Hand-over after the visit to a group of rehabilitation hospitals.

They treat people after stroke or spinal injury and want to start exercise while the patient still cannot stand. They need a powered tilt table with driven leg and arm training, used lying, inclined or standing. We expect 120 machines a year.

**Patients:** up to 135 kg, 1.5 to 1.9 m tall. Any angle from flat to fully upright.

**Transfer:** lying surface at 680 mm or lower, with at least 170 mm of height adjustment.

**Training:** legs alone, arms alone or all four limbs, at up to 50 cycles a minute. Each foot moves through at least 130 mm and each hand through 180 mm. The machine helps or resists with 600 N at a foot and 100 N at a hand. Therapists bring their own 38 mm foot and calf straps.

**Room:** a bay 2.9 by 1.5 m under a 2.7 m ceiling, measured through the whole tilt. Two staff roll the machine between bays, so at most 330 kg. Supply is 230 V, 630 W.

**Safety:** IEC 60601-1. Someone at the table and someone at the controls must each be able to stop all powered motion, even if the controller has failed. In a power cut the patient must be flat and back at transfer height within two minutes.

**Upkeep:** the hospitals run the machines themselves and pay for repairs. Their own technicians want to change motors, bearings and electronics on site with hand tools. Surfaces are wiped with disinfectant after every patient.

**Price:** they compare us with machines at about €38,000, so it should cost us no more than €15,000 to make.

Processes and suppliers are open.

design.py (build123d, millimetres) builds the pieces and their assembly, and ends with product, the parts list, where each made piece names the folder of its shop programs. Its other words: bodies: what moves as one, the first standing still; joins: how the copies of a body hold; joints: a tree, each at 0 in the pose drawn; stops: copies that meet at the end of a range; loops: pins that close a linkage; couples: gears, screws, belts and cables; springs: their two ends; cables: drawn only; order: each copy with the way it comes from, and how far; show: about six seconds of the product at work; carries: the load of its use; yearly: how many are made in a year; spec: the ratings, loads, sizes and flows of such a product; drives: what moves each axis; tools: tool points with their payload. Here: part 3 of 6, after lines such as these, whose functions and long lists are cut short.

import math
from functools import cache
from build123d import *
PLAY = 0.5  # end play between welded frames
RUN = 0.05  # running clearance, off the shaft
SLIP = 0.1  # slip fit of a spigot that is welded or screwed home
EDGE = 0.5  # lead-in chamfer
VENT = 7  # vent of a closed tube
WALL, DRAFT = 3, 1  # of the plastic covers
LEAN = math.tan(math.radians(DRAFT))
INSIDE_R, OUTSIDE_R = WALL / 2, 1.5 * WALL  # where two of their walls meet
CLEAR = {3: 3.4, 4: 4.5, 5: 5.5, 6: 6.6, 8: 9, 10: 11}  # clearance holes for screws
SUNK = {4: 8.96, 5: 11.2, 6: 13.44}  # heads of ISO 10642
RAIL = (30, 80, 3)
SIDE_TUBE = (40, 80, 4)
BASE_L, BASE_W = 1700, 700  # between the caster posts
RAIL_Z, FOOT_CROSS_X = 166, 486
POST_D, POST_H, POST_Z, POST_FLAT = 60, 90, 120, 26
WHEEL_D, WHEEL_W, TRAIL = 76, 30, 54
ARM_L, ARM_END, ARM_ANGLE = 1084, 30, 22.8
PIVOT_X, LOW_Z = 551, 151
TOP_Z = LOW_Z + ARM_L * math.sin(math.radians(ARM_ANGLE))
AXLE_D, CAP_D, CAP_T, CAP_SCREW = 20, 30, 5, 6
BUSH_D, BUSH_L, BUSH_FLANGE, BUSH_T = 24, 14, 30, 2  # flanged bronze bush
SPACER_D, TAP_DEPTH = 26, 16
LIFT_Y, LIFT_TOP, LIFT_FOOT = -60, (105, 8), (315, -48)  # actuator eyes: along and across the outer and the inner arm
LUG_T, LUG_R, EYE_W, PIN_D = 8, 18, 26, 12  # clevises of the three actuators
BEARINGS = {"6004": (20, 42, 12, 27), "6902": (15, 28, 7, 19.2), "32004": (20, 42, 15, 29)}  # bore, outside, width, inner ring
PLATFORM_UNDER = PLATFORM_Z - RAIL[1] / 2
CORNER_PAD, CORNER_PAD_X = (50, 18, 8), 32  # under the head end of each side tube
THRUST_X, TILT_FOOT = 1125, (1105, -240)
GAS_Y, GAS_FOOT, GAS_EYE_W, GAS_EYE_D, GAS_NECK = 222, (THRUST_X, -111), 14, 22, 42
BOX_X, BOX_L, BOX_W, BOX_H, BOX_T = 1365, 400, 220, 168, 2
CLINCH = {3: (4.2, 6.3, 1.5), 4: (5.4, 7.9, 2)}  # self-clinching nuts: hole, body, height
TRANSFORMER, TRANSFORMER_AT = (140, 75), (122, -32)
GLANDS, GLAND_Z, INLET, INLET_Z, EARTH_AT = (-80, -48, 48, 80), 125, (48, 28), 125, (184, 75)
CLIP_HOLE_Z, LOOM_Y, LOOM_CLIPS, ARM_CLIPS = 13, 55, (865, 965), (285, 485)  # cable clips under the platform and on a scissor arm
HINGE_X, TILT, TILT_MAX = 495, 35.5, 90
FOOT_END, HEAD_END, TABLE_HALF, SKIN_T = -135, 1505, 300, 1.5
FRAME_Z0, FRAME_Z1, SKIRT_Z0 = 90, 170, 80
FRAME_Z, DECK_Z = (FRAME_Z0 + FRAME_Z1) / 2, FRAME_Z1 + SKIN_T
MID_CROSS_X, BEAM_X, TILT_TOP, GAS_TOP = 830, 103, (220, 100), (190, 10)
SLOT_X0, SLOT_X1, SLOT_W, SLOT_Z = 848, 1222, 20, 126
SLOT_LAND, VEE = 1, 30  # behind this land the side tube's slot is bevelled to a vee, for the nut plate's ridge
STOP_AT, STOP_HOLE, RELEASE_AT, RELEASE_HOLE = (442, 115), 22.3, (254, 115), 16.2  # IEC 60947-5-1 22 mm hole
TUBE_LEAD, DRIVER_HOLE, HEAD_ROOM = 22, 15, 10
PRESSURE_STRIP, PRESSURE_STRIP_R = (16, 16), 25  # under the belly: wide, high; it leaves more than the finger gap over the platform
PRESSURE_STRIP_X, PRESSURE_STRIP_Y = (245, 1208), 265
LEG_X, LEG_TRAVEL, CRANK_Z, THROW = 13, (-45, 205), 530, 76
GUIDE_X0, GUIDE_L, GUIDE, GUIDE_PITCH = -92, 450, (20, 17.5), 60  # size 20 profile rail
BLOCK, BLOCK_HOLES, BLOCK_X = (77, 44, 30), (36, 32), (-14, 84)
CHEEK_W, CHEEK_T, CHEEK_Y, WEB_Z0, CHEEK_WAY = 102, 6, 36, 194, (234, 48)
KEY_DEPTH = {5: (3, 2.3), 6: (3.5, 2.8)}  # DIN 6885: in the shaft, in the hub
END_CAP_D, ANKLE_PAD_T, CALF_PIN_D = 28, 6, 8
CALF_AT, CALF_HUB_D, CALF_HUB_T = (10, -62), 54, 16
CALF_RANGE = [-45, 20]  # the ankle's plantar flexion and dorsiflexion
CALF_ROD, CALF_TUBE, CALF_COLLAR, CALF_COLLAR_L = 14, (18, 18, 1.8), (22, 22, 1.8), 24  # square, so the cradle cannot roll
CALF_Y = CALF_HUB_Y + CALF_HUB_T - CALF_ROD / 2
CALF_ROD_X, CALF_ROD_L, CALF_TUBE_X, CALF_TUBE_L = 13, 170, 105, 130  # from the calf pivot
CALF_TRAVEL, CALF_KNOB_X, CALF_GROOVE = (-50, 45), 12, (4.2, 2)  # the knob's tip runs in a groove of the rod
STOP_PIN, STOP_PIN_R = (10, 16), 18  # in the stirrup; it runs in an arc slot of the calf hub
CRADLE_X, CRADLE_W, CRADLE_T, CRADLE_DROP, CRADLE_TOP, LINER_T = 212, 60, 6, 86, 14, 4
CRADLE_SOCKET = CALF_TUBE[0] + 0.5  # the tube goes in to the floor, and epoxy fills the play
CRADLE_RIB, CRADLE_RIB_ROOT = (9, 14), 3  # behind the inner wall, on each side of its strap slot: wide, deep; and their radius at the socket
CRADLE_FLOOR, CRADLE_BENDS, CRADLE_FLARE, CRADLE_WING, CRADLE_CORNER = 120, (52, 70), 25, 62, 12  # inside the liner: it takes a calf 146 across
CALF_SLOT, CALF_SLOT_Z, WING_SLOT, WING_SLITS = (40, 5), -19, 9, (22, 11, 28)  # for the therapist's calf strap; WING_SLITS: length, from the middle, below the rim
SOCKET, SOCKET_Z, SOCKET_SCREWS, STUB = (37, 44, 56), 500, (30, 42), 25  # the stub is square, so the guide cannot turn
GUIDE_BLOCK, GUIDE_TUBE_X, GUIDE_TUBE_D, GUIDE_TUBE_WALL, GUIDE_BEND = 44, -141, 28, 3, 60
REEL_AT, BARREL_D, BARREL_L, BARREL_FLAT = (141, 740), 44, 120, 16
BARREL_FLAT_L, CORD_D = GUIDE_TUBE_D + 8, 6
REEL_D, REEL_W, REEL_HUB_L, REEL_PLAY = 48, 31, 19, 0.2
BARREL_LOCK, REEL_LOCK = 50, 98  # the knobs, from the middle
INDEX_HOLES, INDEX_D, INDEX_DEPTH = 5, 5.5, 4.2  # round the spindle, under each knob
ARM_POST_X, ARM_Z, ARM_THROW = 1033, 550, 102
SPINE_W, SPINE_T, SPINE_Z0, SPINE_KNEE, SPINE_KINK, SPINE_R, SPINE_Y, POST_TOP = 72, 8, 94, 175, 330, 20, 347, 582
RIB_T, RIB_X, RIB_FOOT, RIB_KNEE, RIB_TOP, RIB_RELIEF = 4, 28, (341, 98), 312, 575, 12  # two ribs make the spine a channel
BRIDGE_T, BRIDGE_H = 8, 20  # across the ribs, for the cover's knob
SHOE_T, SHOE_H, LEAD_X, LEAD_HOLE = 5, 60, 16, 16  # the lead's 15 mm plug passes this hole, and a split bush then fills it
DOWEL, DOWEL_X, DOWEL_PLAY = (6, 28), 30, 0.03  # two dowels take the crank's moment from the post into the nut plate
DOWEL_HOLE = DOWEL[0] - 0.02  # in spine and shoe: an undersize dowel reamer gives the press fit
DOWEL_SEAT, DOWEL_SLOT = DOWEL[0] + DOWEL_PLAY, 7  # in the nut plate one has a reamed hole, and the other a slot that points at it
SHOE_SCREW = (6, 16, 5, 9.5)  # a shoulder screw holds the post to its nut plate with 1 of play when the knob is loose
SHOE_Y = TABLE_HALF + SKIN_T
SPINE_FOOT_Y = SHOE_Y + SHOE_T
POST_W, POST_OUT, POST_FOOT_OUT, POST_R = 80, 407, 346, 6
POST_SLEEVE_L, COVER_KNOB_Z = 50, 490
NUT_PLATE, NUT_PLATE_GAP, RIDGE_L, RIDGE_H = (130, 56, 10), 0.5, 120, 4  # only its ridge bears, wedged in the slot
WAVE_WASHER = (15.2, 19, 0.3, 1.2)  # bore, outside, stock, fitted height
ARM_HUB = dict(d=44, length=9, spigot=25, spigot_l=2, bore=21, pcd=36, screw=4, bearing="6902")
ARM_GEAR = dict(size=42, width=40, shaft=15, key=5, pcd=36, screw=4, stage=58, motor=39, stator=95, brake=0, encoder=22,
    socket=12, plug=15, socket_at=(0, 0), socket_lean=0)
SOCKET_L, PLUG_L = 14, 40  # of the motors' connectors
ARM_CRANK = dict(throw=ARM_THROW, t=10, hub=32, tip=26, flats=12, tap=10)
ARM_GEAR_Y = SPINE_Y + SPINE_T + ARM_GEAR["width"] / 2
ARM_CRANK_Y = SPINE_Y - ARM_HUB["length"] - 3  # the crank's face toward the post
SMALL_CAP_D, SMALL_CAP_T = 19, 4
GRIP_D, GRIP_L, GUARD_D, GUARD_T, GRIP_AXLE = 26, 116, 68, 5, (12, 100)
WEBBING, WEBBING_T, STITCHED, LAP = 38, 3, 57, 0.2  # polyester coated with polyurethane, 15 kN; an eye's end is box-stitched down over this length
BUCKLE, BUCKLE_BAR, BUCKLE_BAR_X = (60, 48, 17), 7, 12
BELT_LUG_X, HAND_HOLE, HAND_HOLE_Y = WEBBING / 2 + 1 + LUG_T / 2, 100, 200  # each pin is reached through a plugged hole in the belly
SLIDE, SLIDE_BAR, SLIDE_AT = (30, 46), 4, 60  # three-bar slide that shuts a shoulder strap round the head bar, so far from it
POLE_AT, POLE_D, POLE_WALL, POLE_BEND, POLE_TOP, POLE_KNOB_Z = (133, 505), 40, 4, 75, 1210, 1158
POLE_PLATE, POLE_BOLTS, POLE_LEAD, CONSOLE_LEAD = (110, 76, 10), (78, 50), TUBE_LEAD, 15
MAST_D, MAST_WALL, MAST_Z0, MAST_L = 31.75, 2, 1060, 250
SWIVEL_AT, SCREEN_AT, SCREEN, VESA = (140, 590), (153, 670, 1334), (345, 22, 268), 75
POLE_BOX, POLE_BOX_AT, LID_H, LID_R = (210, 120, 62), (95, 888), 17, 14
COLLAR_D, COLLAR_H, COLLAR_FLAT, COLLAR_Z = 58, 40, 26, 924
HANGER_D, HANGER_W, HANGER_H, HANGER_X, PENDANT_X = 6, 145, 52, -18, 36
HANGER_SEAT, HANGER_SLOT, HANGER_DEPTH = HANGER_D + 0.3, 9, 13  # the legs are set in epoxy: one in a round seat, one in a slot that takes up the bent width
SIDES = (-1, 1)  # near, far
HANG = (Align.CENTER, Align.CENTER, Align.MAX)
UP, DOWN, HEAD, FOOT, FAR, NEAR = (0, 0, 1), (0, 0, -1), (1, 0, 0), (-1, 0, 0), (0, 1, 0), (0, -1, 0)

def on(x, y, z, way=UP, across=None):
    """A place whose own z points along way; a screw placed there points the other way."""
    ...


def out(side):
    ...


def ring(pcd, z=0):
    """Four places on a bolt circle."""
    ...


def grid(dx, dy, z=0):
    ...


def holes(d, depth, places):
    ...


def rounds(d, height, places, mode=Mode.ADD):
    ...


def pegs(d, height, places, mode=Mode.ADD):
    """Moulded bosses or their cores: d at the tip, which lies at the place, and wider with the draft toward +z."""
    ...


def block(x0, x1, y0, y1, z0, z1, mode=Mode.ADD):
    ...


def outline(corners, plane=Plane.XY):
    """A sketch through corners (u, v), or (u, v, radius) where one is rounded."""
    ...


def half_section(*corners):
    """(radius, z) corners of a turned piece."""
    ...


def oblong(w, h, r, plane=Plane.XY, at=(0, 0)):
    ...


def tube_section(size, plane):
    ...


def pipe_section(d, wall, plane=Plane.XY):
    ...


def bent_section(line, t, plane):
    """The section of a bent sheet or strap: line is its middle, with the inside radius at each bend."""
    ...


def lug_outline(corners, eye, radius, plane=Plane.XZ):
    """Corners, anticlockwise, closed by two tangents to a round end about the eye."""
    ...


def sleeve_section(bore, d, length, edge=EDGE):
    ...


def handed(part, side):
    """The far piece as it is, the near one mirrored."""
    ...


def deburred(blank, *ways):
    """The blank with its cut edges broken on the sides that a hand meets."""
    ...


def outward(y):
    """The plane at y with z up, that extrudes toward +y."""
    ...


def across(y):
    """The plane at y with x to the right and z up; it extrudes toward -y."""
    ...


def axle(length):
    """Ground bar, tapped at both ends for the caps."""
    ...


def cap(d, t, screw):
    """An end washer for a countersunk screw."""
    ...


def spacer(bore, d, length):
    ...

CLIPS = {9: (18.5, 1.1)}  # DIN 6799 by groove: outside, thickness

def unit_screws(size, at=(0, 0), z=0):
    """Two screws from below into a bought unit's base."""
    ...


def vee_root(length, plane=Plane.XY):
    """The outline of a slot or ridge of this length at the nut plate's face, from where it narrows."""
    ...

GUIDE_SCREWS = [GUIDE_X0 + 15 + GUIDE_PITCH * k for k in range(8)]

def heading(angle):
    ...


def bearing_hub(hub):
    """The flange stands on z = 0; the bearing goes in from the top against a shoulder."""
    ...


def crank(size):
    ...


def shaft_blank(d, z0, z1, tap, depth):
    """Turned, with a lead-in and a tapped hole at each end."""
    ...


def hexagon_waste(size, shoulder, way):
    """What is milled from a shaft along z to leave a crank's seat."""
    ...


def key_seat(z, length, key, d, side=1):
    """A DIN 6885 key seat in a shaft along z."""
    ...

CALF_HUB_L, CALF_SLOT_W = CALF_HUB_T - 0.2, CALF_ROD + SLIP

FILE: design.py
CALF_SWING = CALF_RANGE[1] - CALF_RANGE[0]


def calf_hub_blank():
    with BuildPart() as hub:
        revolve(sleeve_section(CALF_PIN_D, CALF_HUB_D, CALF_HUB_L))
    return hub.part


def make_calf_hub():
    """The rod lies along x, and is welded all round into a notch of the rim."""
    with BuildPart() as hub:
        add(calf_hub_blank())
        block(CALF_ROD_X, CALF_HUB_D, -CALF_SLOT_W / 2, CALF_SLOT_W / 2, 0, CALF_HUB_T, Mode.SUBTRACT)
        with BuildSketch():
            with BuildLine(mode=Mode.PRIVATE):
                arc = CenterArc((0, 0), STOP_PIN_R, 180 - CALF_SWING / 2, CALF_SWING)
            SlotArc(arc, STOP_PIN[0] + 2 * SLIP)
        extrude(amount=CALF_HUB_T, mode=Mode.SUBTRACT)
    return hub.part


CALF_GROOVE_ENDS = [CALF_TUBE_X + CALF_KNOB_X - CALF_ROD_X + end for end in CALF_TRAVEL]


def make_calf_rod():
    with BuildPart() as rod:
        extrude(oblong(CALF_ROD, CALF_ROD, 2), CALF_ROD_L)
        wide, deep = CALF_GROOVE
        floor = Plane((CALF_ROD / 2 - deep, 0, sum(CALF_GROOVE_ENDS) / 2), x_dir=UP, z_dir=HEAD)
        extrude(oblong(CALF_TRAVEL[1] - CALF_TRAVEL[0] + wide, wide, wide / 2, floor), deep, mode=Mode.SUBTRACT)
    return rod.part


def calf_sleeve(size, length):
    with BuildPart() as tube:
        extrude(tube_section(size, Plane.XY), length)
        holes(4, size[2] + 1, [on(size[0] / 2, 0, CALF_KNOB_X, HEAD)])
    return tube.part


def make_calf_tube():
    return calf_sleeve(CALF_TUBE, CALF_TUBE_L)


def make_calf_collar():
    """Doubles the tube's wall for the knob's thread."""
    return calf_sleeve(CALF_COLLAR, CALF_COLLAR_L)


CORD_EYE, CALF_BED = 18, Vector(CALF_TUBE[0] / 2 + 1 + CRADLE_T + LINER_T, CRADLE_T + LINER_T - CRADLE_DROP)
WING_ROOT = CALF_BED + Vector(CRADLE_FLOOR, 0)
WING_RIM, WING_OUT = WING_ROOT + heading(90 - CRADLE_FLARE) * CRADLE_WING, heading(-CRADLE_FLARE)
WING = Plane((0, WING_RIM.X, WING_RIM.Y), x_dir=HEAD, z_dir=(0, WING_OUT.X, WING_OUT.Y))  # the outer wall's face, with y down from its rim


def cradle_section(depth, t):
    """A layer t thick that lies so deep behind the liner's face; y and z from the calf rod."""
    off = depth + t / 2
    y, z, rim = CALF_BED.X - off, CALF_BED.Y - off, WING.offset(off).origin
    corner = WING_ROOT.X + off * math.tan(math.radians(45 - CRADLE_FLARE / 2))
    return bent_section([(y, CRADLE_TOP), (y, z, CRADLE_BENDS[0] + depth), (corner, z, CRADLE_BENDS[1] + depth), (rim.Y, rim.Z)], t, Plane.YZ)


def cradle_layer(depth, t):
    """Cradle or liner, with the outer wall's corners rounded and a strap slot in each wall."""
    with BuildPart() as layer:
        extrude(cradle_section(depth, t), CRADLE_W / 2, both=True)
        fillet(layer.edges().filter_by(Axis(WING.origin, WING.z_dir)), CRADLE_CORNER)
        for plane, at in ((WING, WING_SLOT), (across(CALF_BED.X), CALF_SLOT_Z)):
            extrude(oblong(*CALF_SLOT, CALF_SLOT[1] / 2, plane, (0, at)), depth + t, mode=Mode.SUBTRACT)
    return layer.part


def cradle_rib(x, top):
    """Hangs from the socket's underside at top, passes the strap slot and runs out round the bend into the floor."""
    face, radius, lap = CALF_BED.X - LINER_T - CRADLE_T, CRADLE_BENDS[0] + LINER_T + CRADLE_T, CRADLE_T / 2
    back, toe = face - CRADLE_RIB[1], face + radius + lap
    root = back - CRADLE_RIB_ROOT
    with BuildSketch(Plane.YZ.offset(x)) as rib:
        add(outline([(root, top), (root, top - CRADLE_RIB_ROOT), (back, top - CRADLE_RIB_ROOT), (back, -CRADLE_DROP, radius), (toe, -CRADLE_DROP),
            (toe, lap - CRADLE_DROP), (face + lap, lap - CRADLE_DROP, radius - lap), (face + lap, top)]))
        with Locations((root, top - CRADLE_RIB_ROOT)):
            Circle(CRADLE_RIB_ROOT, mode=Mode.SUBTRACT)
    return rib.sketch


def make_cradle(side):
    (wide, _, wall), (slit_l, slit_x, below) = CALF_TUBE, WING_SLITS
    half = wide / 2 + 4
    with BuildPart() as cradle:
        add(Pos(CRADLE_W / 2, 0, 0) * cradle_layer(LINER_T, CRADLE_T))
        extrude(outline([(-half, -half, 6), (half, -half), (half, half), (-half, half, 6)], Plane.YZ), CRADLE_W)
        for x in (0, CRADLE_W - CRADLE_RIB[0]):
            extrude(cradle_rib(x, -half), CRADLE_RIB[0], dir=HEAD)
        extrude(oblong(12, 16, 3, Plane.YZ, (0, CORD_EYE - 1)), 10)
        extrude(oblong(CRADLE_SOCKET, CRADLE_SOCKET, 2 * wall, Plane.YZ), CALF_TUBE_X + CALF_TUBE_L - CRADLE_X, mode=Mode.SUBTRACT)
        holes(CORD_D, 10, [on(0, 0, CORD_EYE, FOOT)])  # eye for the cord
        with BuildSketch(WING):
            with Locations(*[(CRADLE_W / 2 + s * slit_x, below) for s in SIDES]):
                SlotOverall(slit_l, CALF_SLOT[1], rotation=90)
        extrude(amount=LINER_T + CRADLE_T, both=True, mode=Mode.SUBTRACT)
    return handed(cradle.part, side)


def make_near_cradle():
    return make_cradle(-1)


def make_far_cradle():
    return make_cradle(1)


def make_cradle_liner():
    return cradle_layer(0, LINER_T)


# ---------------------------------------------------------------- leg guide
SOCKET_KNOB = 22


def guide_socket_blank():
    """Its back is x = 0."""
    length, wide, high = SOCKET
    with BuildPart() as socket:
        block(-length, 0, -wide / 2, wide / 2, -high / 2, high / 2)
        front = on(-length, 0, 0, FOOT)
        holes(STUB, length, [front])
        holes(CLEAR[5], length, [front * p for p in grid(*SOCKET_SCREWS)])
        holes(8, wide / 2, [on(-SOCKET_KNOB, -wide / 2, 0, NEAR)])
    return socket.part


def make_guide_socket():
    half = STUB / 2 + SLIP
    with BuildPart() as socket:
        add(guide_socket_blank())
        block(-SOCKET[0], 0, -half, half, -half, half, Mode.SUBTRACT)
    return socket.part


STUB_L = -GUIDE_TUBE_X - GUIDE_BLOCK / 2 - CHEEK_W / 2


def make_guide_stub():
    with BuildPart() as stub:
        extrude(oblong(STUB, STUB, 1), STUB_L)
    return stub.part


def make_guide_block():
    with BuildPart() as corner:
        extrude(oblong(GUIDE_BLOCK, GUIDE_BLOCK, 3), GUIDE_BLOCK / 2, both=True)
        holes(VENT, GUIDE_BLOCK, [Pos(0, 0, GUIDE_BLOCK / 2)])
        holes(5, GUIDE_BLOCK / 2, [on(-GUIDE_BLOCK / 2, 0, 0, FOOT)])
    return corner.part


GUIDE_RISE, GUIDE_REACH = REEL_AT[1] - SOCKET_Z - GUIDE_BLOCK / 2, REEL_AT[0] - BARREL_FLAT - GUIDE_TUBE_X


def make_guide_tube():
    with BuildPart() as tube:
        with BuildLine(Plane.XZ) as path:
            FilletPolyline((0, 0), (0, GUIDE_RISE), (GUIDE_REACH, GUIDE_RISE), radius=GUIDE_BEND)
        sweep(pipe_section(GUIDE_TUBE_D, GUIDE_TUBE_WALL), path.line)
    return tube.part


REEL_Y, REEL_L = BARREL_L / 2 + REEL_PLAY, REEL_W + REEL_HUB_L
SPINDLE_HALF, REEL_CORE_D = REEL_Y + REEL_L - CAP_T + REEL_PLAY, REEL_D - 2 * CORD_D


def make_reel_barrel():
    """z points to the near side."""
    r = BARREL_D / 2
    with BuildPart() as barrel:
        revolve(Pos(0, 0, -BARREL_L / 2) * sleeve_section(AXLE_D, BARREL_D, BARREL_L))
        block(-r, -BARREL_FLAT, -r, r, -BARREL_FLAT_L / 2, BARREL_FLAT_L / 2, Mode.SUBTRACT)  # weld face for the tube
        holes(5, r, [on(0, r, BARREL_LOCK, FAR)])
    return barrel.part


def make_reel_spindle():
    """The far reel is fixed to it, and the barrel's knob locks it; the near reel's knob locks that reel on it."""
    r = (AXLE_D - RUN) / 2
    places = [Rot(0, 0, 360 * k / INDEX_HOLES) * on(0, r, z, FAR) for z in (BARREL_LOCK, REEL_LOCK) for k in range(INDEX_HOLES)] + [on(0, r, -REEL_LOCK, FAR)]
    with BuildPart() as drilled:
        revolve(half_section((0, 1), (0, -INDEX_DEPTH - 0.3 * INDEX_D), (INDEX_D / 2, -INDEX_DEPTH), (INDEX_D / 2, 1)))
    with BuildPart() as spindle:
        add(axle(2 * SPINDLE_HALF))
        with Locations(*places):
            add(drilled.part, mode=Mode.SUBTRACT)
    return spindle.part


def make_cord_reel():
    """The cord lies on the core, between the barrel at z = 0 and the hub."""
    bore, core, r, recess = AXLE_D / 2, REEL_CORE_D / 2, BARREL_D / 2, END_CAP_D / 2 + PLAY
    with BuildPart() as reel:
        revolve(half_section((bore, 0), (core - EDGE, 0), (core, EDGE), (core, REEL_W), (r - EDGE, REEL_W), (r, REEL_W + EDGE), (r, REEL_L - 1), (r - 1, REEL_L),
            (recess, REEL_L), (recess, REEL_L - CAP_T), (bore, REEL_L - CAP_T)))
        holes(5, r, [on(0, r, REEL_LOCK - REEL_Y, FAR)])
        holes(CORD_D, core, [on(0, -core, REEL_W - CORD_D, NEAR)])  # the cord's end is wedged in here
    return reel.part


# ---------------------------------------------------------------- arm post
def clamp_holes(face, depth, knob=CLEAR[10], keeper=CLEAR[6], dowel=DOWEL_HOLE):
    """The row of holes through spine, shoe and nut plate."""
    for d, places in ((knob, [0]), (keeper, [-LEAD_X]), (LEAD_HOLE, [LEAD_X]), (dowel, [-DOWEL_X, DOWEL_X])):
        holes(d, depth, [face * Pos(x, 0, 0) for x in places])


def spine_blank():
    t = SPINE_T
    line = [(SPINE_FOOT_Y + t / 2, SPINE_Z0), (SPINE_FOOT_Y + t / 2, SPINE_KNEE, SPINE_R), (SPINE_Y + t / 2, SPINE_KINK, SPINE_R), (SPINE_Y + t / 2, POST_TOP)]
    with BuildPart() as spine:
        extrude(bent_section(line, t, Plane.YZ), SPINE_W / 2, both=True)
        rounds(SPINE_W, t, [on(0, SPINE_Y, POST_TOP, FAR)])
        axis = on(0, SPINE_Y, ARM_Z, NEAR)
        holes(ARM_HUB["spigot"], t, [axis])
        holes(CLEAR[ARM_HUB["screw"]], t, [axis * p for p in ring(ARM_HUB["pcd"])])
        clamp_holes(on(0, SPINE_FOOT_Y, SLOT_Z, NEAR), t)
    return spine.part


def make_spine():
    return deburred(spine_blank(), NEAR)


RIB_BACK = POST_OUT - WALL - BRIDGE_T


def make_spine_rib():
    """Follows the spine's back; it is relieved over the dowel"""
    foot, face, (toe, z0) = SPINE_FOOT_Y + SPINE_T, SPINE_Y + SPINE_T, RIB_FOOT
    mitre = SPINE_T / 2 * math.tan(math.atan2(face - foot, SPINE_KINK - SPINE_KNEE) / 2)
    with BuildPart() as rib:
        extrude(outline([(foot, z0), (toe, z0, 3), (RIB_BACK, RIB_KNEE, 50), (RIB_BACK, COVER_KNOB_Z + BRIDGE_H, 20), (face + 8, RIB_TOP, 3), (face, RIB_TOP),
            (face, SPINE_KINK - mitre, SPINE_R + SPINE_T), (foot, SPINE_KNEE - mitre, SPINE_R)], Plane.YZ), RIB_T / 2, both=True)
        holes(RIB_RELIEF, RIB_T, [on(RIB_T / 2, foot, SLOT_Z, HEAD)])
    return rib.part


def make_knob_bridge():
    with BuildPart() as bridge:
        extrude(oblong(2 * RIB_X + RIB_T, BRIDGE_H, 2), BRIDGE_T)
        rounds(6, BRIDGE_T, [(0, 0)], Mode.SUBTRACT)
    return bridge.part


def make_post_shoe():
    """Slides on the skirt."""
    with BuildPart() as shoe:
        extrude(oblong(SPINE_W, SHOE_H, 5), SHOE_T)
        clamp_holes(Pos(0, 0, SHOE_T), SHOE_T)
    return shoe.part


def make_nut_plate():
    """The knob's thread is on the z axis. The knob's 2.5 kN wedges the ridge in the side tube's slot: it takes 260 N m to lift it out, and 1.5 kN to slide it."""
    length, high, t = NUT_PLATE
    with BuildPart() as plate:
        extrude(oblong(length, high, 6, at=(0, SLOT_Z - FRAME_Z)), -t)
        extrude(vee_root(RIDGE_L), RIDGE_H, taper=VEE)
        clamp_holes(Pos(0, 0, RIDGE_H), RIDGE_H + t, 10, SHOE_SCREW[2], DOWEL_SEAT)
        extrude(oblong(DOWEL_SLOT, DOWEL_SEAT, DOWEL_SEAT / 2, at=(-DOWEL_X, 0)), t, both=True, mode=Mode.SUBTRACT)
    return plate.part


def make_post_sleeve():
    bore, top, head = CLEAR[10] / 2, POST_SLEEVE_L, SPACER_D / 2
    with BuildPart() as sleeve:
        revolve(half_section((bore, 0), (9 - EDGE, 0), (9, EDGE), (9, top - 3), (head, top - 3), (head, top - EDGE), (head - EDGE, top), (bore, top)))
    return sleeve.part

POST_RIM = [(SPINE_FOOT_Y, 0), (SPINE_FOOT_Y, SPINE_KNEE), (SPINE_Y, SPINE_KINK), (SPINE_Y, POST_TOP + POST_W)]  # y, z
POST_Z0, SPINE_FOOT_OUT, ARM_GEAR_OUT = SPINE_Z0 - 4, SPINE_FOOT_Y + SPINE_T, ARM_GEAR_Y + ARM_GEAR["width"] / 2
HUB_CUP_D, POST_BLEND, POST_SEAMS, SEAM = ARM_HUB["d"] + 4, 25, (500, 575), 0.8


def post_body(shrink):
    """The post's outside, or its room, before its rim is shaped."""
    face, foot, bottom = POST_OUT - shrink, POST_FOOT_OUT - shrink, POST_Z0 + shrink
    root, tip = [POST_W / 2 + (SPINE_Y - y) * LEAN - shrink for y in (SHOE_Y, face)]
    with BuildPart() as body:
        extrude(outline([(-root, SHOE_Y), (root, SHOE_Y), (tip, face), (-tip, face)], Plane.XY), POST_TOP, dir=UP)
        with Locations(outward(SHOE_Y).shift_origin((0, SHOE_Y, POST_TOP))):
            Cone(root, tip, face - SHOE_Y, align=(Align.CENTER, Align.CENTER, Align.MIN))
        with BuildSketch(Plane.YZ) as side:
            Polygon((SHOE_Y, bottom - (foot - SHOE_Y) * LEAN), (foot, bottom), (face, SPINE_KINK), (face, POST_TOP + POST_W), (SHOE_Y, POST_TOP + POST_W), align=None)
            fillet(side.vertices().group_by(Axis.X)[-1].sort_by(Axis.Y)[0], POST_BLEND - shrink)
        extrude(amount=POST_W, both=True, mode=Mode.INTERSECT)
        rim = [e for f in body.faces() if f.normal_at().Y > 0.9 for e in f.edges()]
        fillet([e for e in rim if abs(e.center().X) > 1 or e.center().Z > POST_TOP], POST_R - shrink)
        fillet(body.faces().sort_by(Axis.Z)[0].edges().sort_by(Axis.Y)[1:], OUTSIDE_R - shrink)
    return body.part


def behind_post():
    with BuildPart() as behind:
        extrude(outline([(0, 0), *POST_RIM, (0, POST_RIM[-1][1])], Plane.YZ), POST_W, both=True)
    return behind.part


def make_post_cover():
    seat = on(0, SPINE_FOOT_OUT + POST_SLEEVE_L - 3, SLOT_Z, NEAR)
    with BuildPart() as cover:
        add(post_body(0))
        pegs(24.4, 12, [seat])
        add([post_body(WALL), behind_post()], mode=Mode.SUBTRACT)
        pegs(18.4, 16, [seat], Mode.SUBTRACT)
        pegs(CLEAR[6], WALL, [on(0, POST_OUT - WALL, COVER_KNOB_Z, FAR)], Mode.SUBTRACT)
        with Locations(*[Pos(s * POST_W / 2, SPINE_Y, z) * Rot(0, 0, s * DRAFT) * Rot(0, 45, 0) for s in SIDES for z in POST_SEAMS]):
            Box(SEAM, 2 * POST_W, SEAM, mode=Mode.SUBTRACT)
        holes(HUB_CUP_D + 0.6, WALL, [on(0, POST_OUT, ARM_Z, FAR)])
    return cover.part


def make_arm_hub():
    return bearing_hub(ARM_HUB)


HUB_CUP_L = 13


def make_hub_cup():
    r, bore = HUB_CUP_D / 2, ARM_HUB["d"] / 2 - 0.04
    with BuildPart() as cup:
        revolve(half_section((bore + EDGE, 0), (r, 0), (r, HUB_CUP_L - 1), (r - 1, HUB_CUP_L), (0, HUB_CUP_L), (0, HUB_CUP_L - 2), (bore, HUB_CUP_L - 2), (bore, EDGE)))
    return cup.part


ARM_SHAFT_Y0, ARM_SHAFT_Y1 = ARM_CRANK_Y - ARM_CRANK["t"] + PLAY, ARM_GEAR_OUT + ARM_HUB["length"] + WAVE_WASHER[3]  # only the washer loads the bearings
ARM_KEY = (0, 25, ARM_GEAR["key"], ARM_GEAR["shaft"], 1)


def arm_shaft_blank():
    return shaft_blank(ARM_GEAR["shaft"], ARM_SHAFT_Y0 - ARM_GEAR_Y, ARM_SHAFT_Y1 - ARM_GEAR_Y, 4, 11)


def make_arm_shaft():
    """z = 0 is the middle of the gear head; the crank's seat is at the bottom."""
    with BuildPart() as shaft:
        add(arm_shaft_blank())
        add(hexagon_waste(ARM_CRANK, ARM_CRANK_Y - ARM_GEAR_Y, DOWN), mode=Mode.SUBTRACT)
        key_seat(*ARM_KEY)
    return shaft.part


def make_arm_spacer():
    return spacer(ARM_GEAR["shaft"] + SLIP, SMALL_CAP_D, SPINE_Y - ARM_HUB["length"] - ARM_CRANK_Y)


def make_small_cap():
    return cap(SMALL_CAP_D, SMALL_CAP_T, 4)


def make_arm_crank():
    return crank(ARM_CRANK)


def make_grip():
    """The guard disc is at z = 0; it turns on a shoulder screw."""
    r, bore, seat = GRIP_D / 2, GRIP_AXLE[0] / 2 + SLIP, GRIP_AXLE[1] - 2 * 0.2
    with BuildPart() as grip:
        revolve(half_section((bore, 0), (GUARD_D / 2 - 1, 0), (GUARD_D / 2, 1), (GUARD_D / 2, GUARD_T - 1), (GUARD_D / 2 - 1, GUARD_T), (r, GUARD_T), (r, GRIP_L - 2),
            (r - 2, GRIP_L), (9.5, GRIP_L), (9.5, seat), (bore, seat)))
    return grip.part


# ---------------------------------------------------------------- console
POLE_Y0 = BASE_W / 2 + RAIL[0] / 2 + POLE_PLATE[2]
POLE_REACH, POLE_RISE = POLE_AT[1] - POLE_Y0, POLE_TOP - RAIL_Z
POLE_BOX_LEAD = COLLAR_Z - RAIL_Z


def make_pole():
    with BuildPart() as pole:
        with BuildLine(Plane.YZ) as path:
            FilletPolyline((0, 0), (POLE_REACH, 0), (POLE_REACH, POLE_RISE), radius=POLE_BEND)
        sweep(pipe_section(POLE_D, POLE_WALL, Plane.XZ), path.line)
        holes(5, POLE_D / 2, [on(-POLE_D / 2, POLE_REACH, POLE_KNOB_Z - RAIL_Z, FOOT)])
        holes(CONSOLE_LEAD, POLE_D / 2, [on(0, POLE_REACH + POLE_D / 2, POLE_BOX_LEAD, FAR)])  # cable way to the box
    return pole.part


def make_pole_plate():
    with BuildPart() as plate:
        extrude(oblong(POLE_PLATE[0], POLE_PLATE[1], 5), POLE_PLATE[2])
        rounds(8, POLE_PLATE[2], grid(*POLE_BOLTS), Mode.SUBTRACT)
        rounds(POLE_LEAD, POLE_PLATE[2], [(0, 0)], Mode.SUBTRACT)
    return plate.part


def make_mast():
    with BuildPart() as mast:
        extrude(pipe_section(MAST_D, MAST_WALL), MAST_L)
    return mast.part


COLLAR_SCREWS = (-13, 13)


def make_collar():
    r = COLLAR_D / 2
    with BuildPart() as collar:
        revolve(sleeve_section(POLE_D + 0.2, COLLAR_D, COLLAR_H))
        block(-r, r, COLLAR_FLAT, r, 0, COLLAR_H, Mode.SUBTRACT)
        holes(8, r, [on(-r, 0, COLLAR_H / 2, FOOT)])
        holes(5, COLLAR_FLAT, [on(0, COLLAR_FLAT, COLLAR_H / 2 + z, FAR) for z in COLLAR_SCREWS])
        holes(CONSOLE_LEAD, COLLAR_FLAT, [on(0, COLLAR_FLAT, COLLAR_H / 2, FAR)])
    return collar.part


POLE_BOX_Y = POLE_AT[1] + COLLAR_FLAT + POLE_BOX[1] / 2
LID_SCREWS = grid(POLE_BOX[0] - 44, POLE_BOX[1] - 44)
HANGER_LEGS = [(HANGER_X + s * HANGER_W / 2, 0) for s in SIDES]
INTERFACE, INTERFACE_AT, PENDANT_LEAD = (80, 44, 24), (-15, 15), (72, 8)
CONSOLE_STOP = on(52, POLE_BOX[1] / 2, 36, FAR)  # a third stop button, under the screen and facing the therapist


def make_pole_box():
    length, wide, high = POLE_BOX
    wall, collar = WALL, (POLE_AT[0] - POLE_BOX_AT[0], COLLAR_Z - POLE_BOX_AT[1])
    with BuildPart() as box:
        extrude(oblong(length, wide, 18), high)
        fillet(box.edges().group_by(Axis.Z)[0], 10)
        with BuildPart(mode=Mode.SUBTRACT) as room:
            extrude(oblong(length - 2 * wall, wide - 2 * wall, 18 - wall, Plane.XY.offset(wall)), high)
            fillet(room.edges().group_by(Axis.Z)[0], 10 - wall)
        rounds(13, 16, HANGER_LEGS)
        rounds(HANGER_SEAT, HANGER_DEPTH, HANGER_LEGS[:1], Mode.SUBTRACT)
        extrude(oblong(HANGER_SLOT, HANGER_SEAT, HANGER_SEAT / 2, at=HANGER_LEGS[1]), HANGER_DEPTH, mode=Mode.SUBTRACT)
        chamfer([edge for mouth in box.faces().sort_by(Axis.Z)[0].inner_wires() for edge in mouth.edges()], EDGE)
        rounds(13, high, LID_SCREWS)
        rounds(8.5, high - 4, LID_SCREWS, Mode.SUBTRACT)
        rounds(3.8, high, LID_SCREWS, Mode.SUBTRACT)
        holes(CLEAR[5], wall, [on(collar[0], -wide / 2, collar[1] + z, NEAR) for z in COLLAR_SCREWS])
        holes(CONSOLE_LEAD, wall, [on(collar[0], -wide / 2, collar[1], NEAR)])
        holes(CLEAR[4], wall, unit_screws(INTERFACE, INTERFACE_AT))
        rounds(7, wall, [PENDANT_LEAD], Mode.SUBTRACT)
        holes(STOP_HOLE, wall, [CONSOLE_STOP])
    return box.part


def make_pole_box_lid():
    length, wide, _ = POLE_BOX
    wall = WALL
    with BuildPart() as lid:
        extrude(oblong(length, wide, 18), LID_H)
        fillet(lid.edges().group_by(Axis.Z)[-1], LID_R)
        chamfer(lid.edges().group_by(Axis.Z)[0], 1)
        with BuildPart(mode=Mode.SUBTRACT) as room:
            extrude(oblong(length - 2 * wall, wide - 2 * wall, 18 - wall), LID_H - wall)
            fillet(room.edges().group_by(Axis.Z)[-1], LID_R - wall)
        rounds(10, LID_H - wall, LID_SCREWS)
        rounds(2.8, LID_H - wall - 1, LID_SCREWS, Mode.SUBTRACT)
    return lid.part


HANGER_BEND, HANGER_LEG = 16, HANGER_H + HANGER_DEPTH


def make_pendant_rail():
    with BuildPart() as rail:
        with BuildLine(Plane.XZ) as path:
            FilletPolyline((0, HANGER_LEG), (0, 0), (HANGER_W, 0), (HANGER_W, HANGER_LEG), radius=HANGER_BEND)
        with BuildSketch(Plane.XY.offset(HANGER_LEG)):
            Circle(HANGER_D / 2)
        sweep(path=path.line)
    return rail.part


# ---------------------------------------------------------------- standard parts and bought units, drawn simply
HEADS = {"ISO4762": {4: (7, 4), 5: (8.5, 5), 6: (10, 6), 8: (13, 8)},
    "ISO7380": {3: (5.7, 1.65), 4: (7.6, 2.2), 5: (9.5, 2.75), 6: (10.5, 3.3), 8: (14, 4.4), 10: (17.5, 5.5)}, "TAPPING": {3.5: (6.6, 2.9), 4.2: (8, 3.4)}}


@cache
def screw(kind, d, length):
    with BuildPart() as part:
        if kind == "ISO10642":
            top = 0
            revolve(half_section((0, -length), (d / 2, -length), (d / 2, (d - SUNK[d]) / 2), (SUNK[d] / 2, 0), (0, 0)))
        else:
            head, top = HEADS[kind][d]
            crown = [(head / 2, top)] if kind == "ISO4762" else [(head / 2, top * 0.2), (head * 0.4, top * 0.7), (head * 0.27, top)]
            revolve(half_section((0, -length), (d / 2, -length), (d / 2, 0), (head / 2, 0), *crown, (0, top)))
        with BuildSketch(Plane.XY.offset(top)):
            RegularPolygon(d * 0.3, 6, major_radius=False)
        extrude(amount=-d * 0.35, mode=Mode.SUBTRACT)
    return part.part


@cache
def shoulder_screw(d, length, thread, thread_l):
    """ISO 7379; z = 0 is the shoulder."""
    r, head = (d - RUN) / 2, d * 0.75 + (0.5 if d < 10 else 0)
    with BuildPart() as part:
        revolve(half_section((0, -thread_l), (thread / 2, -thread_l), (thread / 2, 0), (r, 0), (r, length), (head, length), (head, length + d * 0.7),
            (0, length + d * 0.7)))
        with BuildSketch(Plane.XY.offset(length + d * 0.7)):
            RegularPolygon(d / 4, 6, major_radius=False)
        extrude(amount=-d * 0.4, mode=Mode.SUBTRACT)
    return part.part


@cache
def nut(thread, flats, high):
    with BuildPart() as part:
        with BuildSketch():
            RegularPolygon(flats / 2, 6, major_radius=False)
            Circle(thread / 2, mode=Mode.SUBTRACT)
        extrude(amount=high)
    return part.part


@cache
def hollow(bore, d, z0, z1):
    with BuildPart() as part:
        extrude(pipe_section(d, (d - bore) / 2, Plane.XY.offset(z0)), z1 - z0)
    return part.part


@cache
def stepped(*steps):
    """A round part from (diameter, from, to) steps."""
    with BuildPart() as part:
        for d, z0, z1 in steps:
            rounds(d, z1 - z0, [(0, 0, z0)])
    return part.part


@cache
def star_knob(d, thread, length):
    """DIN 6336 star knob with a stud; the hub's face is z = 0."""
    with BuildPart() as knob:
        with BuildSketch(Plane.XY.offset(d * 0.25)) as lobes:
            Circle(d / 2)
            with PolarLocations(d * 0.56, 6):
                Circle(d * 0.16, mode=Mode.SUBTRACT)
            fillet(lobes.vertices(), d * 0.06)
        extrude(amount=d * 0.3)
        fillet(knob.edges().group_by(Axis.Z)[-1], d * 0.04)
        rounds(d * 0.45, d * 0.25, [(0, 0)])
        rounds(thread, length, [(0, 0, -length)])
    return knob.part


@cache
def e_clip(groove):
    d, t = CLIPS[groove]
    with BuildPart() as clip:
        add(hollow(groove, d, 0, t))
        block(0, d, -groove * 0.42, groove * 0.42, 0, t, Mode.SUBTRACT)
    return clip.part


@cache
def key(size, length, form="A"):
    with BuildPart() as part:
        extrude(oblong(length, size, size / 2 if form == "A" else 0.3), size)
    return part.part


def inner_ring(name):
    bore, _, width, split = BEARINGS[name]
    return hollow(bore, split, 0, width)


def outer_ring(name):
    _, outside, width, split = BEARINGS[name]
    return hollow(split + 0.2, outside, 0, width)


@cache
def make_bush():
    with BuildPart() as bush:
        revolve(half_section((AXLE_D / 2, -BUSH_L), (BUSH_D / 2 - EDGE, -BUSH_L), (BUSH_D / 2 + 0.015, EDGE - BUSH_L), (BUSH_D / 2 + 0.015, 0), (BUSH_FLANGE / 2, 0),
            (BUSH_FLANGE / 2, BUSH_T), (AXLE_D / 2, BUSH_T)))
    return bush.part


def make_spring_washer():
    """Bowed to 2 mm, and drawn pressed into its room."""
    bore, d, t, high = WAVE_WASHER
    rise, low, half = high + 0.08 - t, -0.04, d / 2 + 0.1
    with BuildPart() as washer:
        with BuildSketch(Plane.XZ):
            with BuildLine():
                for z in (0, t):
                    ThreePointArc((-half, low + z), (0, low + z + rise), (half, low + z))
                for s in SIDES:
                    Line((s * half, low), (s * half, low + t))
            make_face()
        extrude(amount=d, both=True)
        add(hollow(bore, d, -1, 2 * high), mode=Mode.INTERSECT)
    return washer.part


def make_tube_plug():
    wide, high, wall = RAIL
    with BuildPart() as plug:
        extrude(oblong(wide, high, 2 * wall), 3)
        extrude(oblong(wide - 2 * wall, high - 2 * wall, wall), -10)
    return plug.part


def make_corner_pad():
    with BuildPart() as pad:
        extrude(oblong(*CORNER_PAD[:2], 4), CORNER_PAD[2])
        fillet(pad.edges().group_by(Axis.Z)[-1], 3)
    return pad.part


def make_pressure_strip():
    """One length along both sides and across the platform's head end; its back is z = 0"""
    (wide, high), (x0, x1), y, r = PRESSURE_STRIP, PRESSURE_STRIP_X, PRESSURE_STRIP_Y, PRESSURE_STRIP_R
    with BuildPart() as edge:
        extrude(bent_section([(x0, -y), (x1, -y, r), (x1, y, r), (x0, y)], wide, Plane.XY), high, dir=DOWN)
    return edge.part


def make_caster_foot():
    with BuildPart() as foot:
        revolve(half_section((0, 12), (27, 12, 3), (27, 20), (0, 20)))
    return foot.part


def make_caster_fork():
    """The swivelling body of a levelling caster, with its ratchet lever and the thumb wheel's windows; z = 0 is the floor."""
    top, r = POST_Z - 7, WHEEL_D / 2
    with BuildPart() as fork:
        revolve(half_section((0, 20), (33, 20), (33, 84), (30, 88), (30, 96), (33, 98), (33, top), (0, top)))
        extrude(outline([(0, 24), (0, 94), (-45, 92, 10), (-TRAIL - 16, 80, 6), (-TRAIL - 16, 24, 14)], Plane.XZ), 25, both=True)
        extrude(lug_outline([(-TRAIL + 16, r + 18), (-TRAIL - 16, r + 18)], (-TRAIL, r), 16), 29, both=True)  # axle bosses
        rounds(WHEEL_D + 4, WHEEL_W + 2, [on(-TRAIL, -WHEEL_W / 2 - 1, r, FAR)], Mode.SUBTRACT)
        block(-TRAIL - r, -TRAIL, -WHEEL_W / 2 - 1, WHEEL_W / 2 + 1, 0, 78, Mode.SUBTRACT)
        rounds(10, 62, [on(-TRAIL, -31, r, FAR)])
        holes(5, 3, [on(-TRAIL, s * 31, r, out(s)) for s in SIDES])
        for s in SIDES:
            block(-12, 12, s * 28, s * 34, 28, 42, Mode.SUBTRACT)
        block(27, 34, -12, 12, 46, 66, Mode.SUBTRACT)
        extrude(oblong(36, 30, 6, Plane.XY.offset(26), (38, 0)), 20)
        holes(30, 8, [Pos(0, 0, top)])
    return fork.part


def make_caster_wheel():
    with BuildPart() as wheel:
        add(hollow(10.1, WHEEL_D, -WHEEL_W / 2, WHEEL_W / 2))
        fillet([e for e in wheel.edges().filter_by(GeomType.CIRCLE) if e.radius > 10], 6)
    return wheel.part


def actuator_case(tube_l, tube_d, gear_d, motor_d, motor_l, motor_way):
    """Worm-driven linear actuator: the rear eye's pin lies along y, the tube along z."""
    mid = 26 + gear_d / 2
    with BuildPart() as case:
        rounds(EYE_W + 2, EYE_W, [on(0, -EYE_W / 2, 0, FAR)])
        block(-EYE_W / 2 - 1, EYE_W / 2 + 1, -EYE_W / 2, EYE_W / 2, 0, 28)
        extrude(oblong(gear_d, gear_d, gear_d / 3, Plane.XY.offset(26)), gear_d)
        rounds(tube_d, tube_l - mid, [(0, 0, mid)])
        with BuildPart() as motor:
            rounds(motor_d, motor_l, [on(0, 0, mid, motor_way)])
            fillet(motor.edges().filter_by(GeomType.CIRCLE), 8)
        rounds(EYE_W + SLIP, tube_l, [(0, 0, 60)], Mode.SUBTRACT)
        holes(PIN_D, EYE_W, [on(0, EYE_W / 2, 0, FAR)])
    return case.part


def actuator_rod(length):
    """The front eye is at the origin."""
    with BuildPart() as rod:
        rounds(EYE_W, length + 13, [(0, 0, -length)])
        chamfer(rod.edges().group_by(Axis.Z)[-1], 3)
        holes(PIN_D, EYE_W, [on(0, EYE_W / 2, 0, FAR)])
    return rod.part


def gas_half(d, length, bore):
    """Cylinder or rod of a gas spring, along z from its eye."""
    with BuildPart() as half:
        rounds(GAS_EYE_D, GAS_EYE_W, [on(0, -GAS_EYE_W / 2, 0, FAR)])
        rounds(GAS_EYE_W - 1, GAS_NECK, [(0, 0, 0)])
        rounds(d, length - GAS_NECK, [(0, 0, GAS_NECK)])
        if bore:
            rounds(bore, length, [(0, 0, GAS_NECK + 8)], Mode.SUBTRACT)
        holes(PIN_D, GAS_EYE_W, [on(0, GAS_EYE_W / 2, 0, FAR)])
    return half.part


def gear_levels(gear):
    """Down from the output's axis: the ends of gear head, planetary stage, stator, brake and encoder."""
    levels = [-gear["size"] / 2]
    for part in ("stage", "stator", "brake", "encoder"):
        levels.append(levels[-1] - gear[part])
    return levels


def gear_screws(gear):
    return [on(0, s * gear["width"] / 2, 0, out(s)) * p for s in SIDES for p in ring(gear["pcd"])]


def gear_case(gear, pilot):
    """Right-angle planetary reducer: the hollow output lies along y, the motor hangs below."""
    size, width, sleeve = gear["size"], gear["width"], gear["shaft"] * 1.4
    head, stage = gear_levels(gear)[:2]
    with BuildPart() as case:
        extrude(oblong(size, size, 4, Plane.XZ), width / 2, both=True)
        extrude(oblong(min(size, width), min(size, width), 8, Plane.XY.offset(stage)), head - stage)
        rounds(sleeve + SLIP, width, [on(0, -width / 2, 0, FAR)], Mode.SUBTRACT)
        rounds(size * 0.75, width / 2, [on(0, -width / 4, 0, FAR)], Mode.SUBTRACT)
        rounds(size * 0.2 + SLIP, -stage, [(0, 0, stage)], Mode.SUBTRACT)
        holes(gear["screw"], width / 4 - 1, gear_screws(gear))
        holes(pilot, 2.5, [on(0, s * width / 2, 0, out(s)) for s in SIDES])
    return case.part


def gear_output(gear):
    size, width, shaft = gear["size"], gear["width"], gear["shaft"]
    with BuildPart() as output:
        rounds(shaft * 1.4, width - 6, [on(0, 3 - width / 2, 0, FAR)])
        for s in SIDES:  # bevel wheel and thrust collar, teeth not drawn
            rounds(size * 0.72, width / 4 - size * 0.1 - 0.5 - RUN, [on(0, s * (size * 0.1 + 0.5), 0, out(s))])
        rounds(shaft, width, [on(0, -width / 2, 0, FAR)], Mode.SUBTRACT)
        block(-gear["key"] / 2, gear["key"] / 2, -width, width, 0, shaft / 2 + KEY_DEPTH[gear["key"]][1], Mode.SUBTRACT)
    return output.part


def gear_rotor(gear):
    _, stage, stator, brake, _ = gear_levels(gear)
    return stepped((gear["size"] * 0.2, brake - 8, -gear["shaft"] * 0.7 - 1), (gear["motor"] * 0.5, stator + 12, stage - 12))


def motor_socket(gear, z=0):
    """Where the connector leaves the encoder's cap, with z along it."""
    return Pos(*gear["socket_at"], gear_levels(gear)[-1]) * Rot(180 - gear["socket_lean"], 0, 0) * Pos(0, 0, z)


def motor_plug(gear):
    """z = 0 is the socket's tip."""
    with BuildPart() as plug:
        rounds(gear["plug"], PLUG_L, [(0, 0, -8)])
        chamfer(plug.edges().group_by(Axis.Z)[-1], 2)
        holes(gear["socket"], 8, [on(0, 0, -8, DOWN)])
    return plug.part


def motor_part(gear, level):
    """Stator (1), brake (2) or encoder (3) of the servo motor."""
    top, low = gear_levels(gear)[level : level + 2]
    size = gear["motor"]
    with BuildPart() as part:
        extrude(oblong(size, size, 8, Plane.XY.offset(low)), top - low)
        holes(gear["size"] * 0.2 + SLIP, top - low if level < 3 else 10, [Pos(0, 0, top)])
        if level == 1:
            rounds(size * 0.5 + 1, top - low - 20, [(0, 0, low + 10)], Mode.SUBTRACT)
        if level == 3:
            rounds(gear["socket"], SOCKET_L + 4, [motor_socket(gear, -4)])
    return part.part


def make_guide_rail():
    wide, high = GUIDE
    with BuildPart() as rail:
        extrude(outline([(s * y, z) for s in SIDES for y, z in [(wide / 2, 0), (wide / 2, 6), (wide / 2 - 2.5, 10), (wide / 2, 14), (wide / 2, high)][::s]],
            Plane.YZ.offset(GUIDE_X0)), GUIDE_L)
        holes(6, high, [Pos(x, 0, high) for x in GUIDE_SCREWS])
        holes(9.5, 8.5, [Pos(x, 0, high) for x in GUIDE_SCREWS])
    return rail.part


def make_guide_block_unit():
    length, wide, high = BLOCK
    half = GUIDE[0] / 2 + RUN
    with BuildPart() as runner:
        block(-length / 2, length / 2, -wide / 2, wide / 2, 4.6, high)
        extrude(outline([(s * y, z) for s in SIDES for y, z in [(half, 0), (half, 6), (half - 2.5, 10), (half, 14), (half, GUIDE[1] + RUN)][::s]], Plane.YZ), length,
            both=True, mode=Mode.SUBTRACT)
        holes(5, 8, grid(*BLOCK_HOLES, high))
    return runner.part


@cache
def unit(size):
    """A cased unit with two M4 holes in its base and a terminal strip on top."""
    length, wide, high = size
    with BuildPart() as case:
        extrude(oblong(length, wide, 2), high)
        block(length / 2 - 14, length / 2, -wide / 2, wide / 2, high - 8, high, Mode.SUBTRACT)
        holes(4, 9, unit_screws(size))
    return case.part


def make_transformer():
    d, high = TRANSFORMER
    with BuildPart() as toroid:
        rounds(d, high, [(0, 0)])
        fillet(toroid.edges().filter_by(GeomType.CIRCLE), 18)
        holes(50, 6, [Pos(0, 0, high)])
        holes(8, 18, [on(0, 0, 0, DOWN)])
    return toroid.part


def make_inlet():
    """The flange lies on z = 0."""
    with BuildPart() as inlet:
        extrude(oblong(76, INLET[1] + 6, 4), 3)
        block(0.2 - INLET[0] / 2, INLET[0] / 2 - 0.2, 0.2 - INLET[1] / 2, INLET[1] / 2 - 0.2, -42, 0)
        block(-22, 2, -9, 9, -14, 3, Mode.SUBTRACT)
        block(8, 20, -9, 9, 3, 6)
        holes(CLEAR[3], 3, [Pos(s * 32, 0, 3) for s in SIDES])
    return inlet.part


def make_gland():
    with BuildPart() as gland:
        add(nut(10, 19, 3.5))
        add(hollow(10, 16, -8, 0))
        revolve(half_section((5, 3.5), (7.6, 3.5), (7.6, 5.5), (10.6, 7), (10.6, 20), (7.6, 25), (5, 25)))
    return gland.part


def panel_button(d, high, bush, depth):
    with BuildPart() as button:
        rounds(d, high - 8, [(0, 0, 8)])
        fillet(button.edges().group_by(Axis.Z)[-1], 5)
        rounds(bush + 7, 8, [(0, 0)])
        rounds(bush, depth, [(0, 0, -depth)])
    return button.part


def clinch_nut(thread):
    shank, body, high = CLINCH[thread]
    with BuildPart() as part:
        revolve(half_section((thread / 2, -0.9), (shank / 2, -0.9), (shank / 2, 0), (body / 2, 0), (body / 2, high), (thread / 2, high)))
    return part.part


def make_grommet():
    r = TUBE_LEAD / 2
    with BuildPart() as bush:
        revolve(half_section((r - 2, -SIDE_TUBE[2]), (r + 0.02, -SIDE_TUBE[2]), (r + 0.02, 0), (r + 2, 0), (r + 2, 1.5), (r - 2, 1.5)))
    return bush.part


def make_cable_clip():
    """Stuck on z = 0; the cable runs along x."""
    with BuildPart() as clip:
        extrude(oblong(28, 28, 3), 3)
        extrude(lug_outline([(-8, 3), (8, 3)], (0, CLIP_HOLE_Z), 7.5, Plane.YZ), 4, both=True)
        holes(11.2, 8, [on(4, 0, CLIP_HOLE_Z, HEAD)])
    return clip.part


def make_buckle():
    """Tongue and latch, shut. The webbing comes in on z = 0 from each end and turns round a bar; one bar slides, and jams it."""
    length, wide, high = BUCKLE
    with BuildPart() as buckle:
        extrude(oblong(length, wide, 4), high)
        fillet(buckle.edges().group_by(Axis.Z)[-1], 3)
        extrude(oblong(20, wide - 14, 4, Plane.XY.offset(high - 2), (-14, 0)), 2, mode=Mode.SUBTRACT)
        block(1, 2, -wide, wide, high - 1, high, Mode.SUBTRACT)
        block(-length, length, -WEBBING / 2 - PLAY, WEBBING / 2 + PLAY, 0, BUCKLE_BAR + 2 * WEBBING_T, Mode.SUBTRACT)
        rounds(BUCKLE_BAR, wide - 4, [on(s * BUCKLE_BAR_X, 2 - wide / 2, WEBBING_T + BUCKLE_BAR / 2, FAR) for s in SIDES])
    return buckle.part


def make_strap_slide():
    """Two layers of webbing run along x, about z = 0, between its middle bar and the outer two."""
    (length, wide), z = SLIDE, WEBBING_T + (LAP + SLIDE_BAR) / 2
    with BuildPart() as slide:
        extrude(oblong(length, 2 * z + SLIDE_BAR + 1, 2, Plane.XZ), wide / 2, both=True)
        block(-length, length, -WEBBING / 2 - PLAY, WEBBING / 2 + PLAY, -length, length, Mode.SUBTRACT)
        rounds(SLIDE_BAR, wide, [on(k * (length / 2 - SLIDE_BAR), -wide / 2, z if k else -z, FAR) for k in (-1, 0, 1)])
    return slide.part


def make_hole_plug():
    """Its barb snaps behind the belly's sheet."""
    r, under = HAND_HOLE / 2, -SKIN_T - SLIP
    neck, barb = r - SLIP, r + 0.4
    with BuildPart() as plug:
        revolve(half_section((0, 0), (r - 1.5, 0), (r - 1.5, -6), (r - 0.7, -6), (barb, under - 0.5), (barb, under), (neck, under), (neck, 0), (r + 3, 0), (r + 2, 2), (0, 2)))
    return plug.part


MAST_TOP = MAST_Z0 + MAST_L
LINK_Z = MAST_TOP + 8


def make_screen_arm():
    """The link on the mast, with the swivel's pin; z = 0 is its top."""
    dx, dy = SWIVEL_AT[0] - POLE_AT[0], SWIVEL_AT[1] - POLE_AT[1]
    with BuildPart() as link:
        with BuildSketch():
            SlotCenterPoint((dx / 2, dy / 2), (dx, dy), 46)
        extrude(amount=-38)
        rounds(14, 36, [(dx, dy)])
        rounds(22, 4, [(dx, dy, 36)])
        add(Pos(dx, dy, -46) * nut(10, 17, 8))
        rounds(10, 11, [(dx, dy, -49)])
        rounds(MAST_D + SLIP, 30, [(0, 0, -38)], Mode.SUBTRACT)
        holes(12, 8, [Pos(0, 0, 0)])
        holes(6, 14, [on(25, 0, -22, HEAD)])
    return link.part


def make_screen_head():
    """The swivelling link with its tilt hub and VESA plate, about the swivel."""
    dx, dy, dz = SCREEN_AT[0] - SWIVEL_AT[0], SCREEN_AT[1] - SWIVEL_AT[1], SCREEN_AT[2] - LINK_Z
    with BuildPart() as head:
        with BuildSketch():
            SlotCenterPoint((dx / 2, 20), (dx, 40), 42)
        extrude(amount=36)
        rounds(44, 62, [on(dx - 31, dy - 27, dz + 7, HEAD)])
        block(dx - 31, dx + 31, dy - 27, dy - 4, dz - 15, dz + 29)
        extrude(oblong(VESA + 17, VESA + 17, 6, across(dy), (dx, dz)), 4)
        holes(18, 4, [on(dx - 31, dy - 27, dz + 7, FOOT)])
        holes(CLEAR[4], 4, [on(dx, dy, dz, FAR) * p for p in grid(VESA, VESA)])
        rounds(14 + RUN, 36, [(0, 0)], Mode.SUBTRACT)
    return head.part


def make_screen():
    """The VESA 75 face is y = 0; the picture faces +y."""
    wide, thick, high = SCREEN
    with BuildPart() as screen:
        extrude(oblong(215, 172, 6, across(30)), 30)
        extrude(oblong(wide, high, 3, across(30 + thick)), thick)
        extrude(oblong(wide - 40, high - 40, 1, across(30 + thick)), 1, mode=Mode.SUBTRACT)
        holes(4, 9, [on(0, 0, 0, NEAR) * p for p in grid(VESA, VESA)])
    return screen.part


def make_pendant():
    """It hangs by its hook on a rail along x through the origin."""
    r = HANGER_D / 2
    with BuildPart() as pendant:
        extrude(oblong(54, 26, 9, Plane.XY.offset(-165)), 153)
        fillet(pendant.edges().group_by(Axis.Z)[-1] + pendant.edges().group_by(Axis.Z)[0], 4)
        extrude(outline([(-13, -60), (-13, 16, 6), (r + 6, 16, 6), (r + 6, -2), (r, -2), (r, r, r - 0.1), (-r, r, r - 0.1), (-r, -60)], Plane.YZ), 13, both=True)
        rounds(13, 14, [on(26, 0, -125, HEAD)])
        with Locations((0, 0, -165)):
            Cone(2.5, 6, 30, align=HANG)
    return pendant.part


# ---------------------------------------------------------------- places of the copies; of a pair, the near one is first
WORLD = Location()
INNER = Pos(PIVOT_X, 0, LOW_Z) * Rot(0, -ARM_ANGLE, 0)
OUTER = Pos(PIVOT_X, 0, TOP_Z) * Rot(0, ARM_ANGLE, 0)
PLATFORM = Pos(0, 0, TOP_Z)
BOX = PLATFORM * Pos(BOX_X, 0, PLATFORM_UNDER - BOX_H)
TABLE = Pos(HINGE_X, 0, TOP_Z) * Rot(0, -TILT, 0)
BELLY = TABLE * Pos(0, 0, FRAME_Z0 - SKIN_T)
LEG = TABLE * Pos(LEG_X, 0, 0)
HALF_TURN = {-1: Rot(0, 0, 180), 1: Location()}
PEDAL = {s: LEG * Pos(-s * THROW, 0, CRANK_Z) for s in SIDES}
CALF = {s: PEDAL[s] * Pos(CALF_AT[0], s * CALF_Y, CALF_AT[1]) for s in SIDES}
POST = {s: TABLE * Pos(ARM_POST_X, 0, 0) * HALF_TURN[s] for s in SIDES}
CONSOLE = Pos(POLE_BOX_AT[0], POLE_BOX_Y, POLE_BOX_AT[1])
CORNERS = [(x, s * BASE_W / 2) for x in (0, BASE_L) for s in SIDES]


def point(frame, x=0, y=0, z=0):
    return [round(v, 3) for v in (frame * Pos(x, y, z)).position]


def way(frame, direction=UP):
    return [round(v, 6) for v in (frame * Pos(direction)).position - frame.position]


def reach(a, b):
    """At the eye a, with z toward the eye b and the pin along y."""
    line = (Vector(b) - Vector(a)).normalized()
    return on(*a, tuple(line), (line.Z, 0, -line.X))


def both(frame, x, y, z, sign=1):
    """A place on each side, facing out (or in)."""
    return [frame * on(x, s * y, z, out(sign * s)) for s in SIDES]


def moved(places, z):
    return [p * Pos(0, 0, z) for p in places]


def each(places, inner):
    return [p * q for p in places for q in inner]


def key_place(z, length, size, d, side):
    return on(side * (d / 2 - KEY_DEPTH[size][0]), 0, z, (side, 0, 0), UP)


LIFT_EYES = point(OUTER, LIFT_TOP[0], LIFT_Y, LIFT_TOP[1]), point(INNER, LIFT_FOOT[0], LIFT_Y, LIFT_FOOT[1])
TILT_EYES = point(PLATFORM, TILT_FOOT[0], 0, TILT_FOOT[1]), point(TABLE, TILT_TOP[0], 0, TILT_TOP[1])
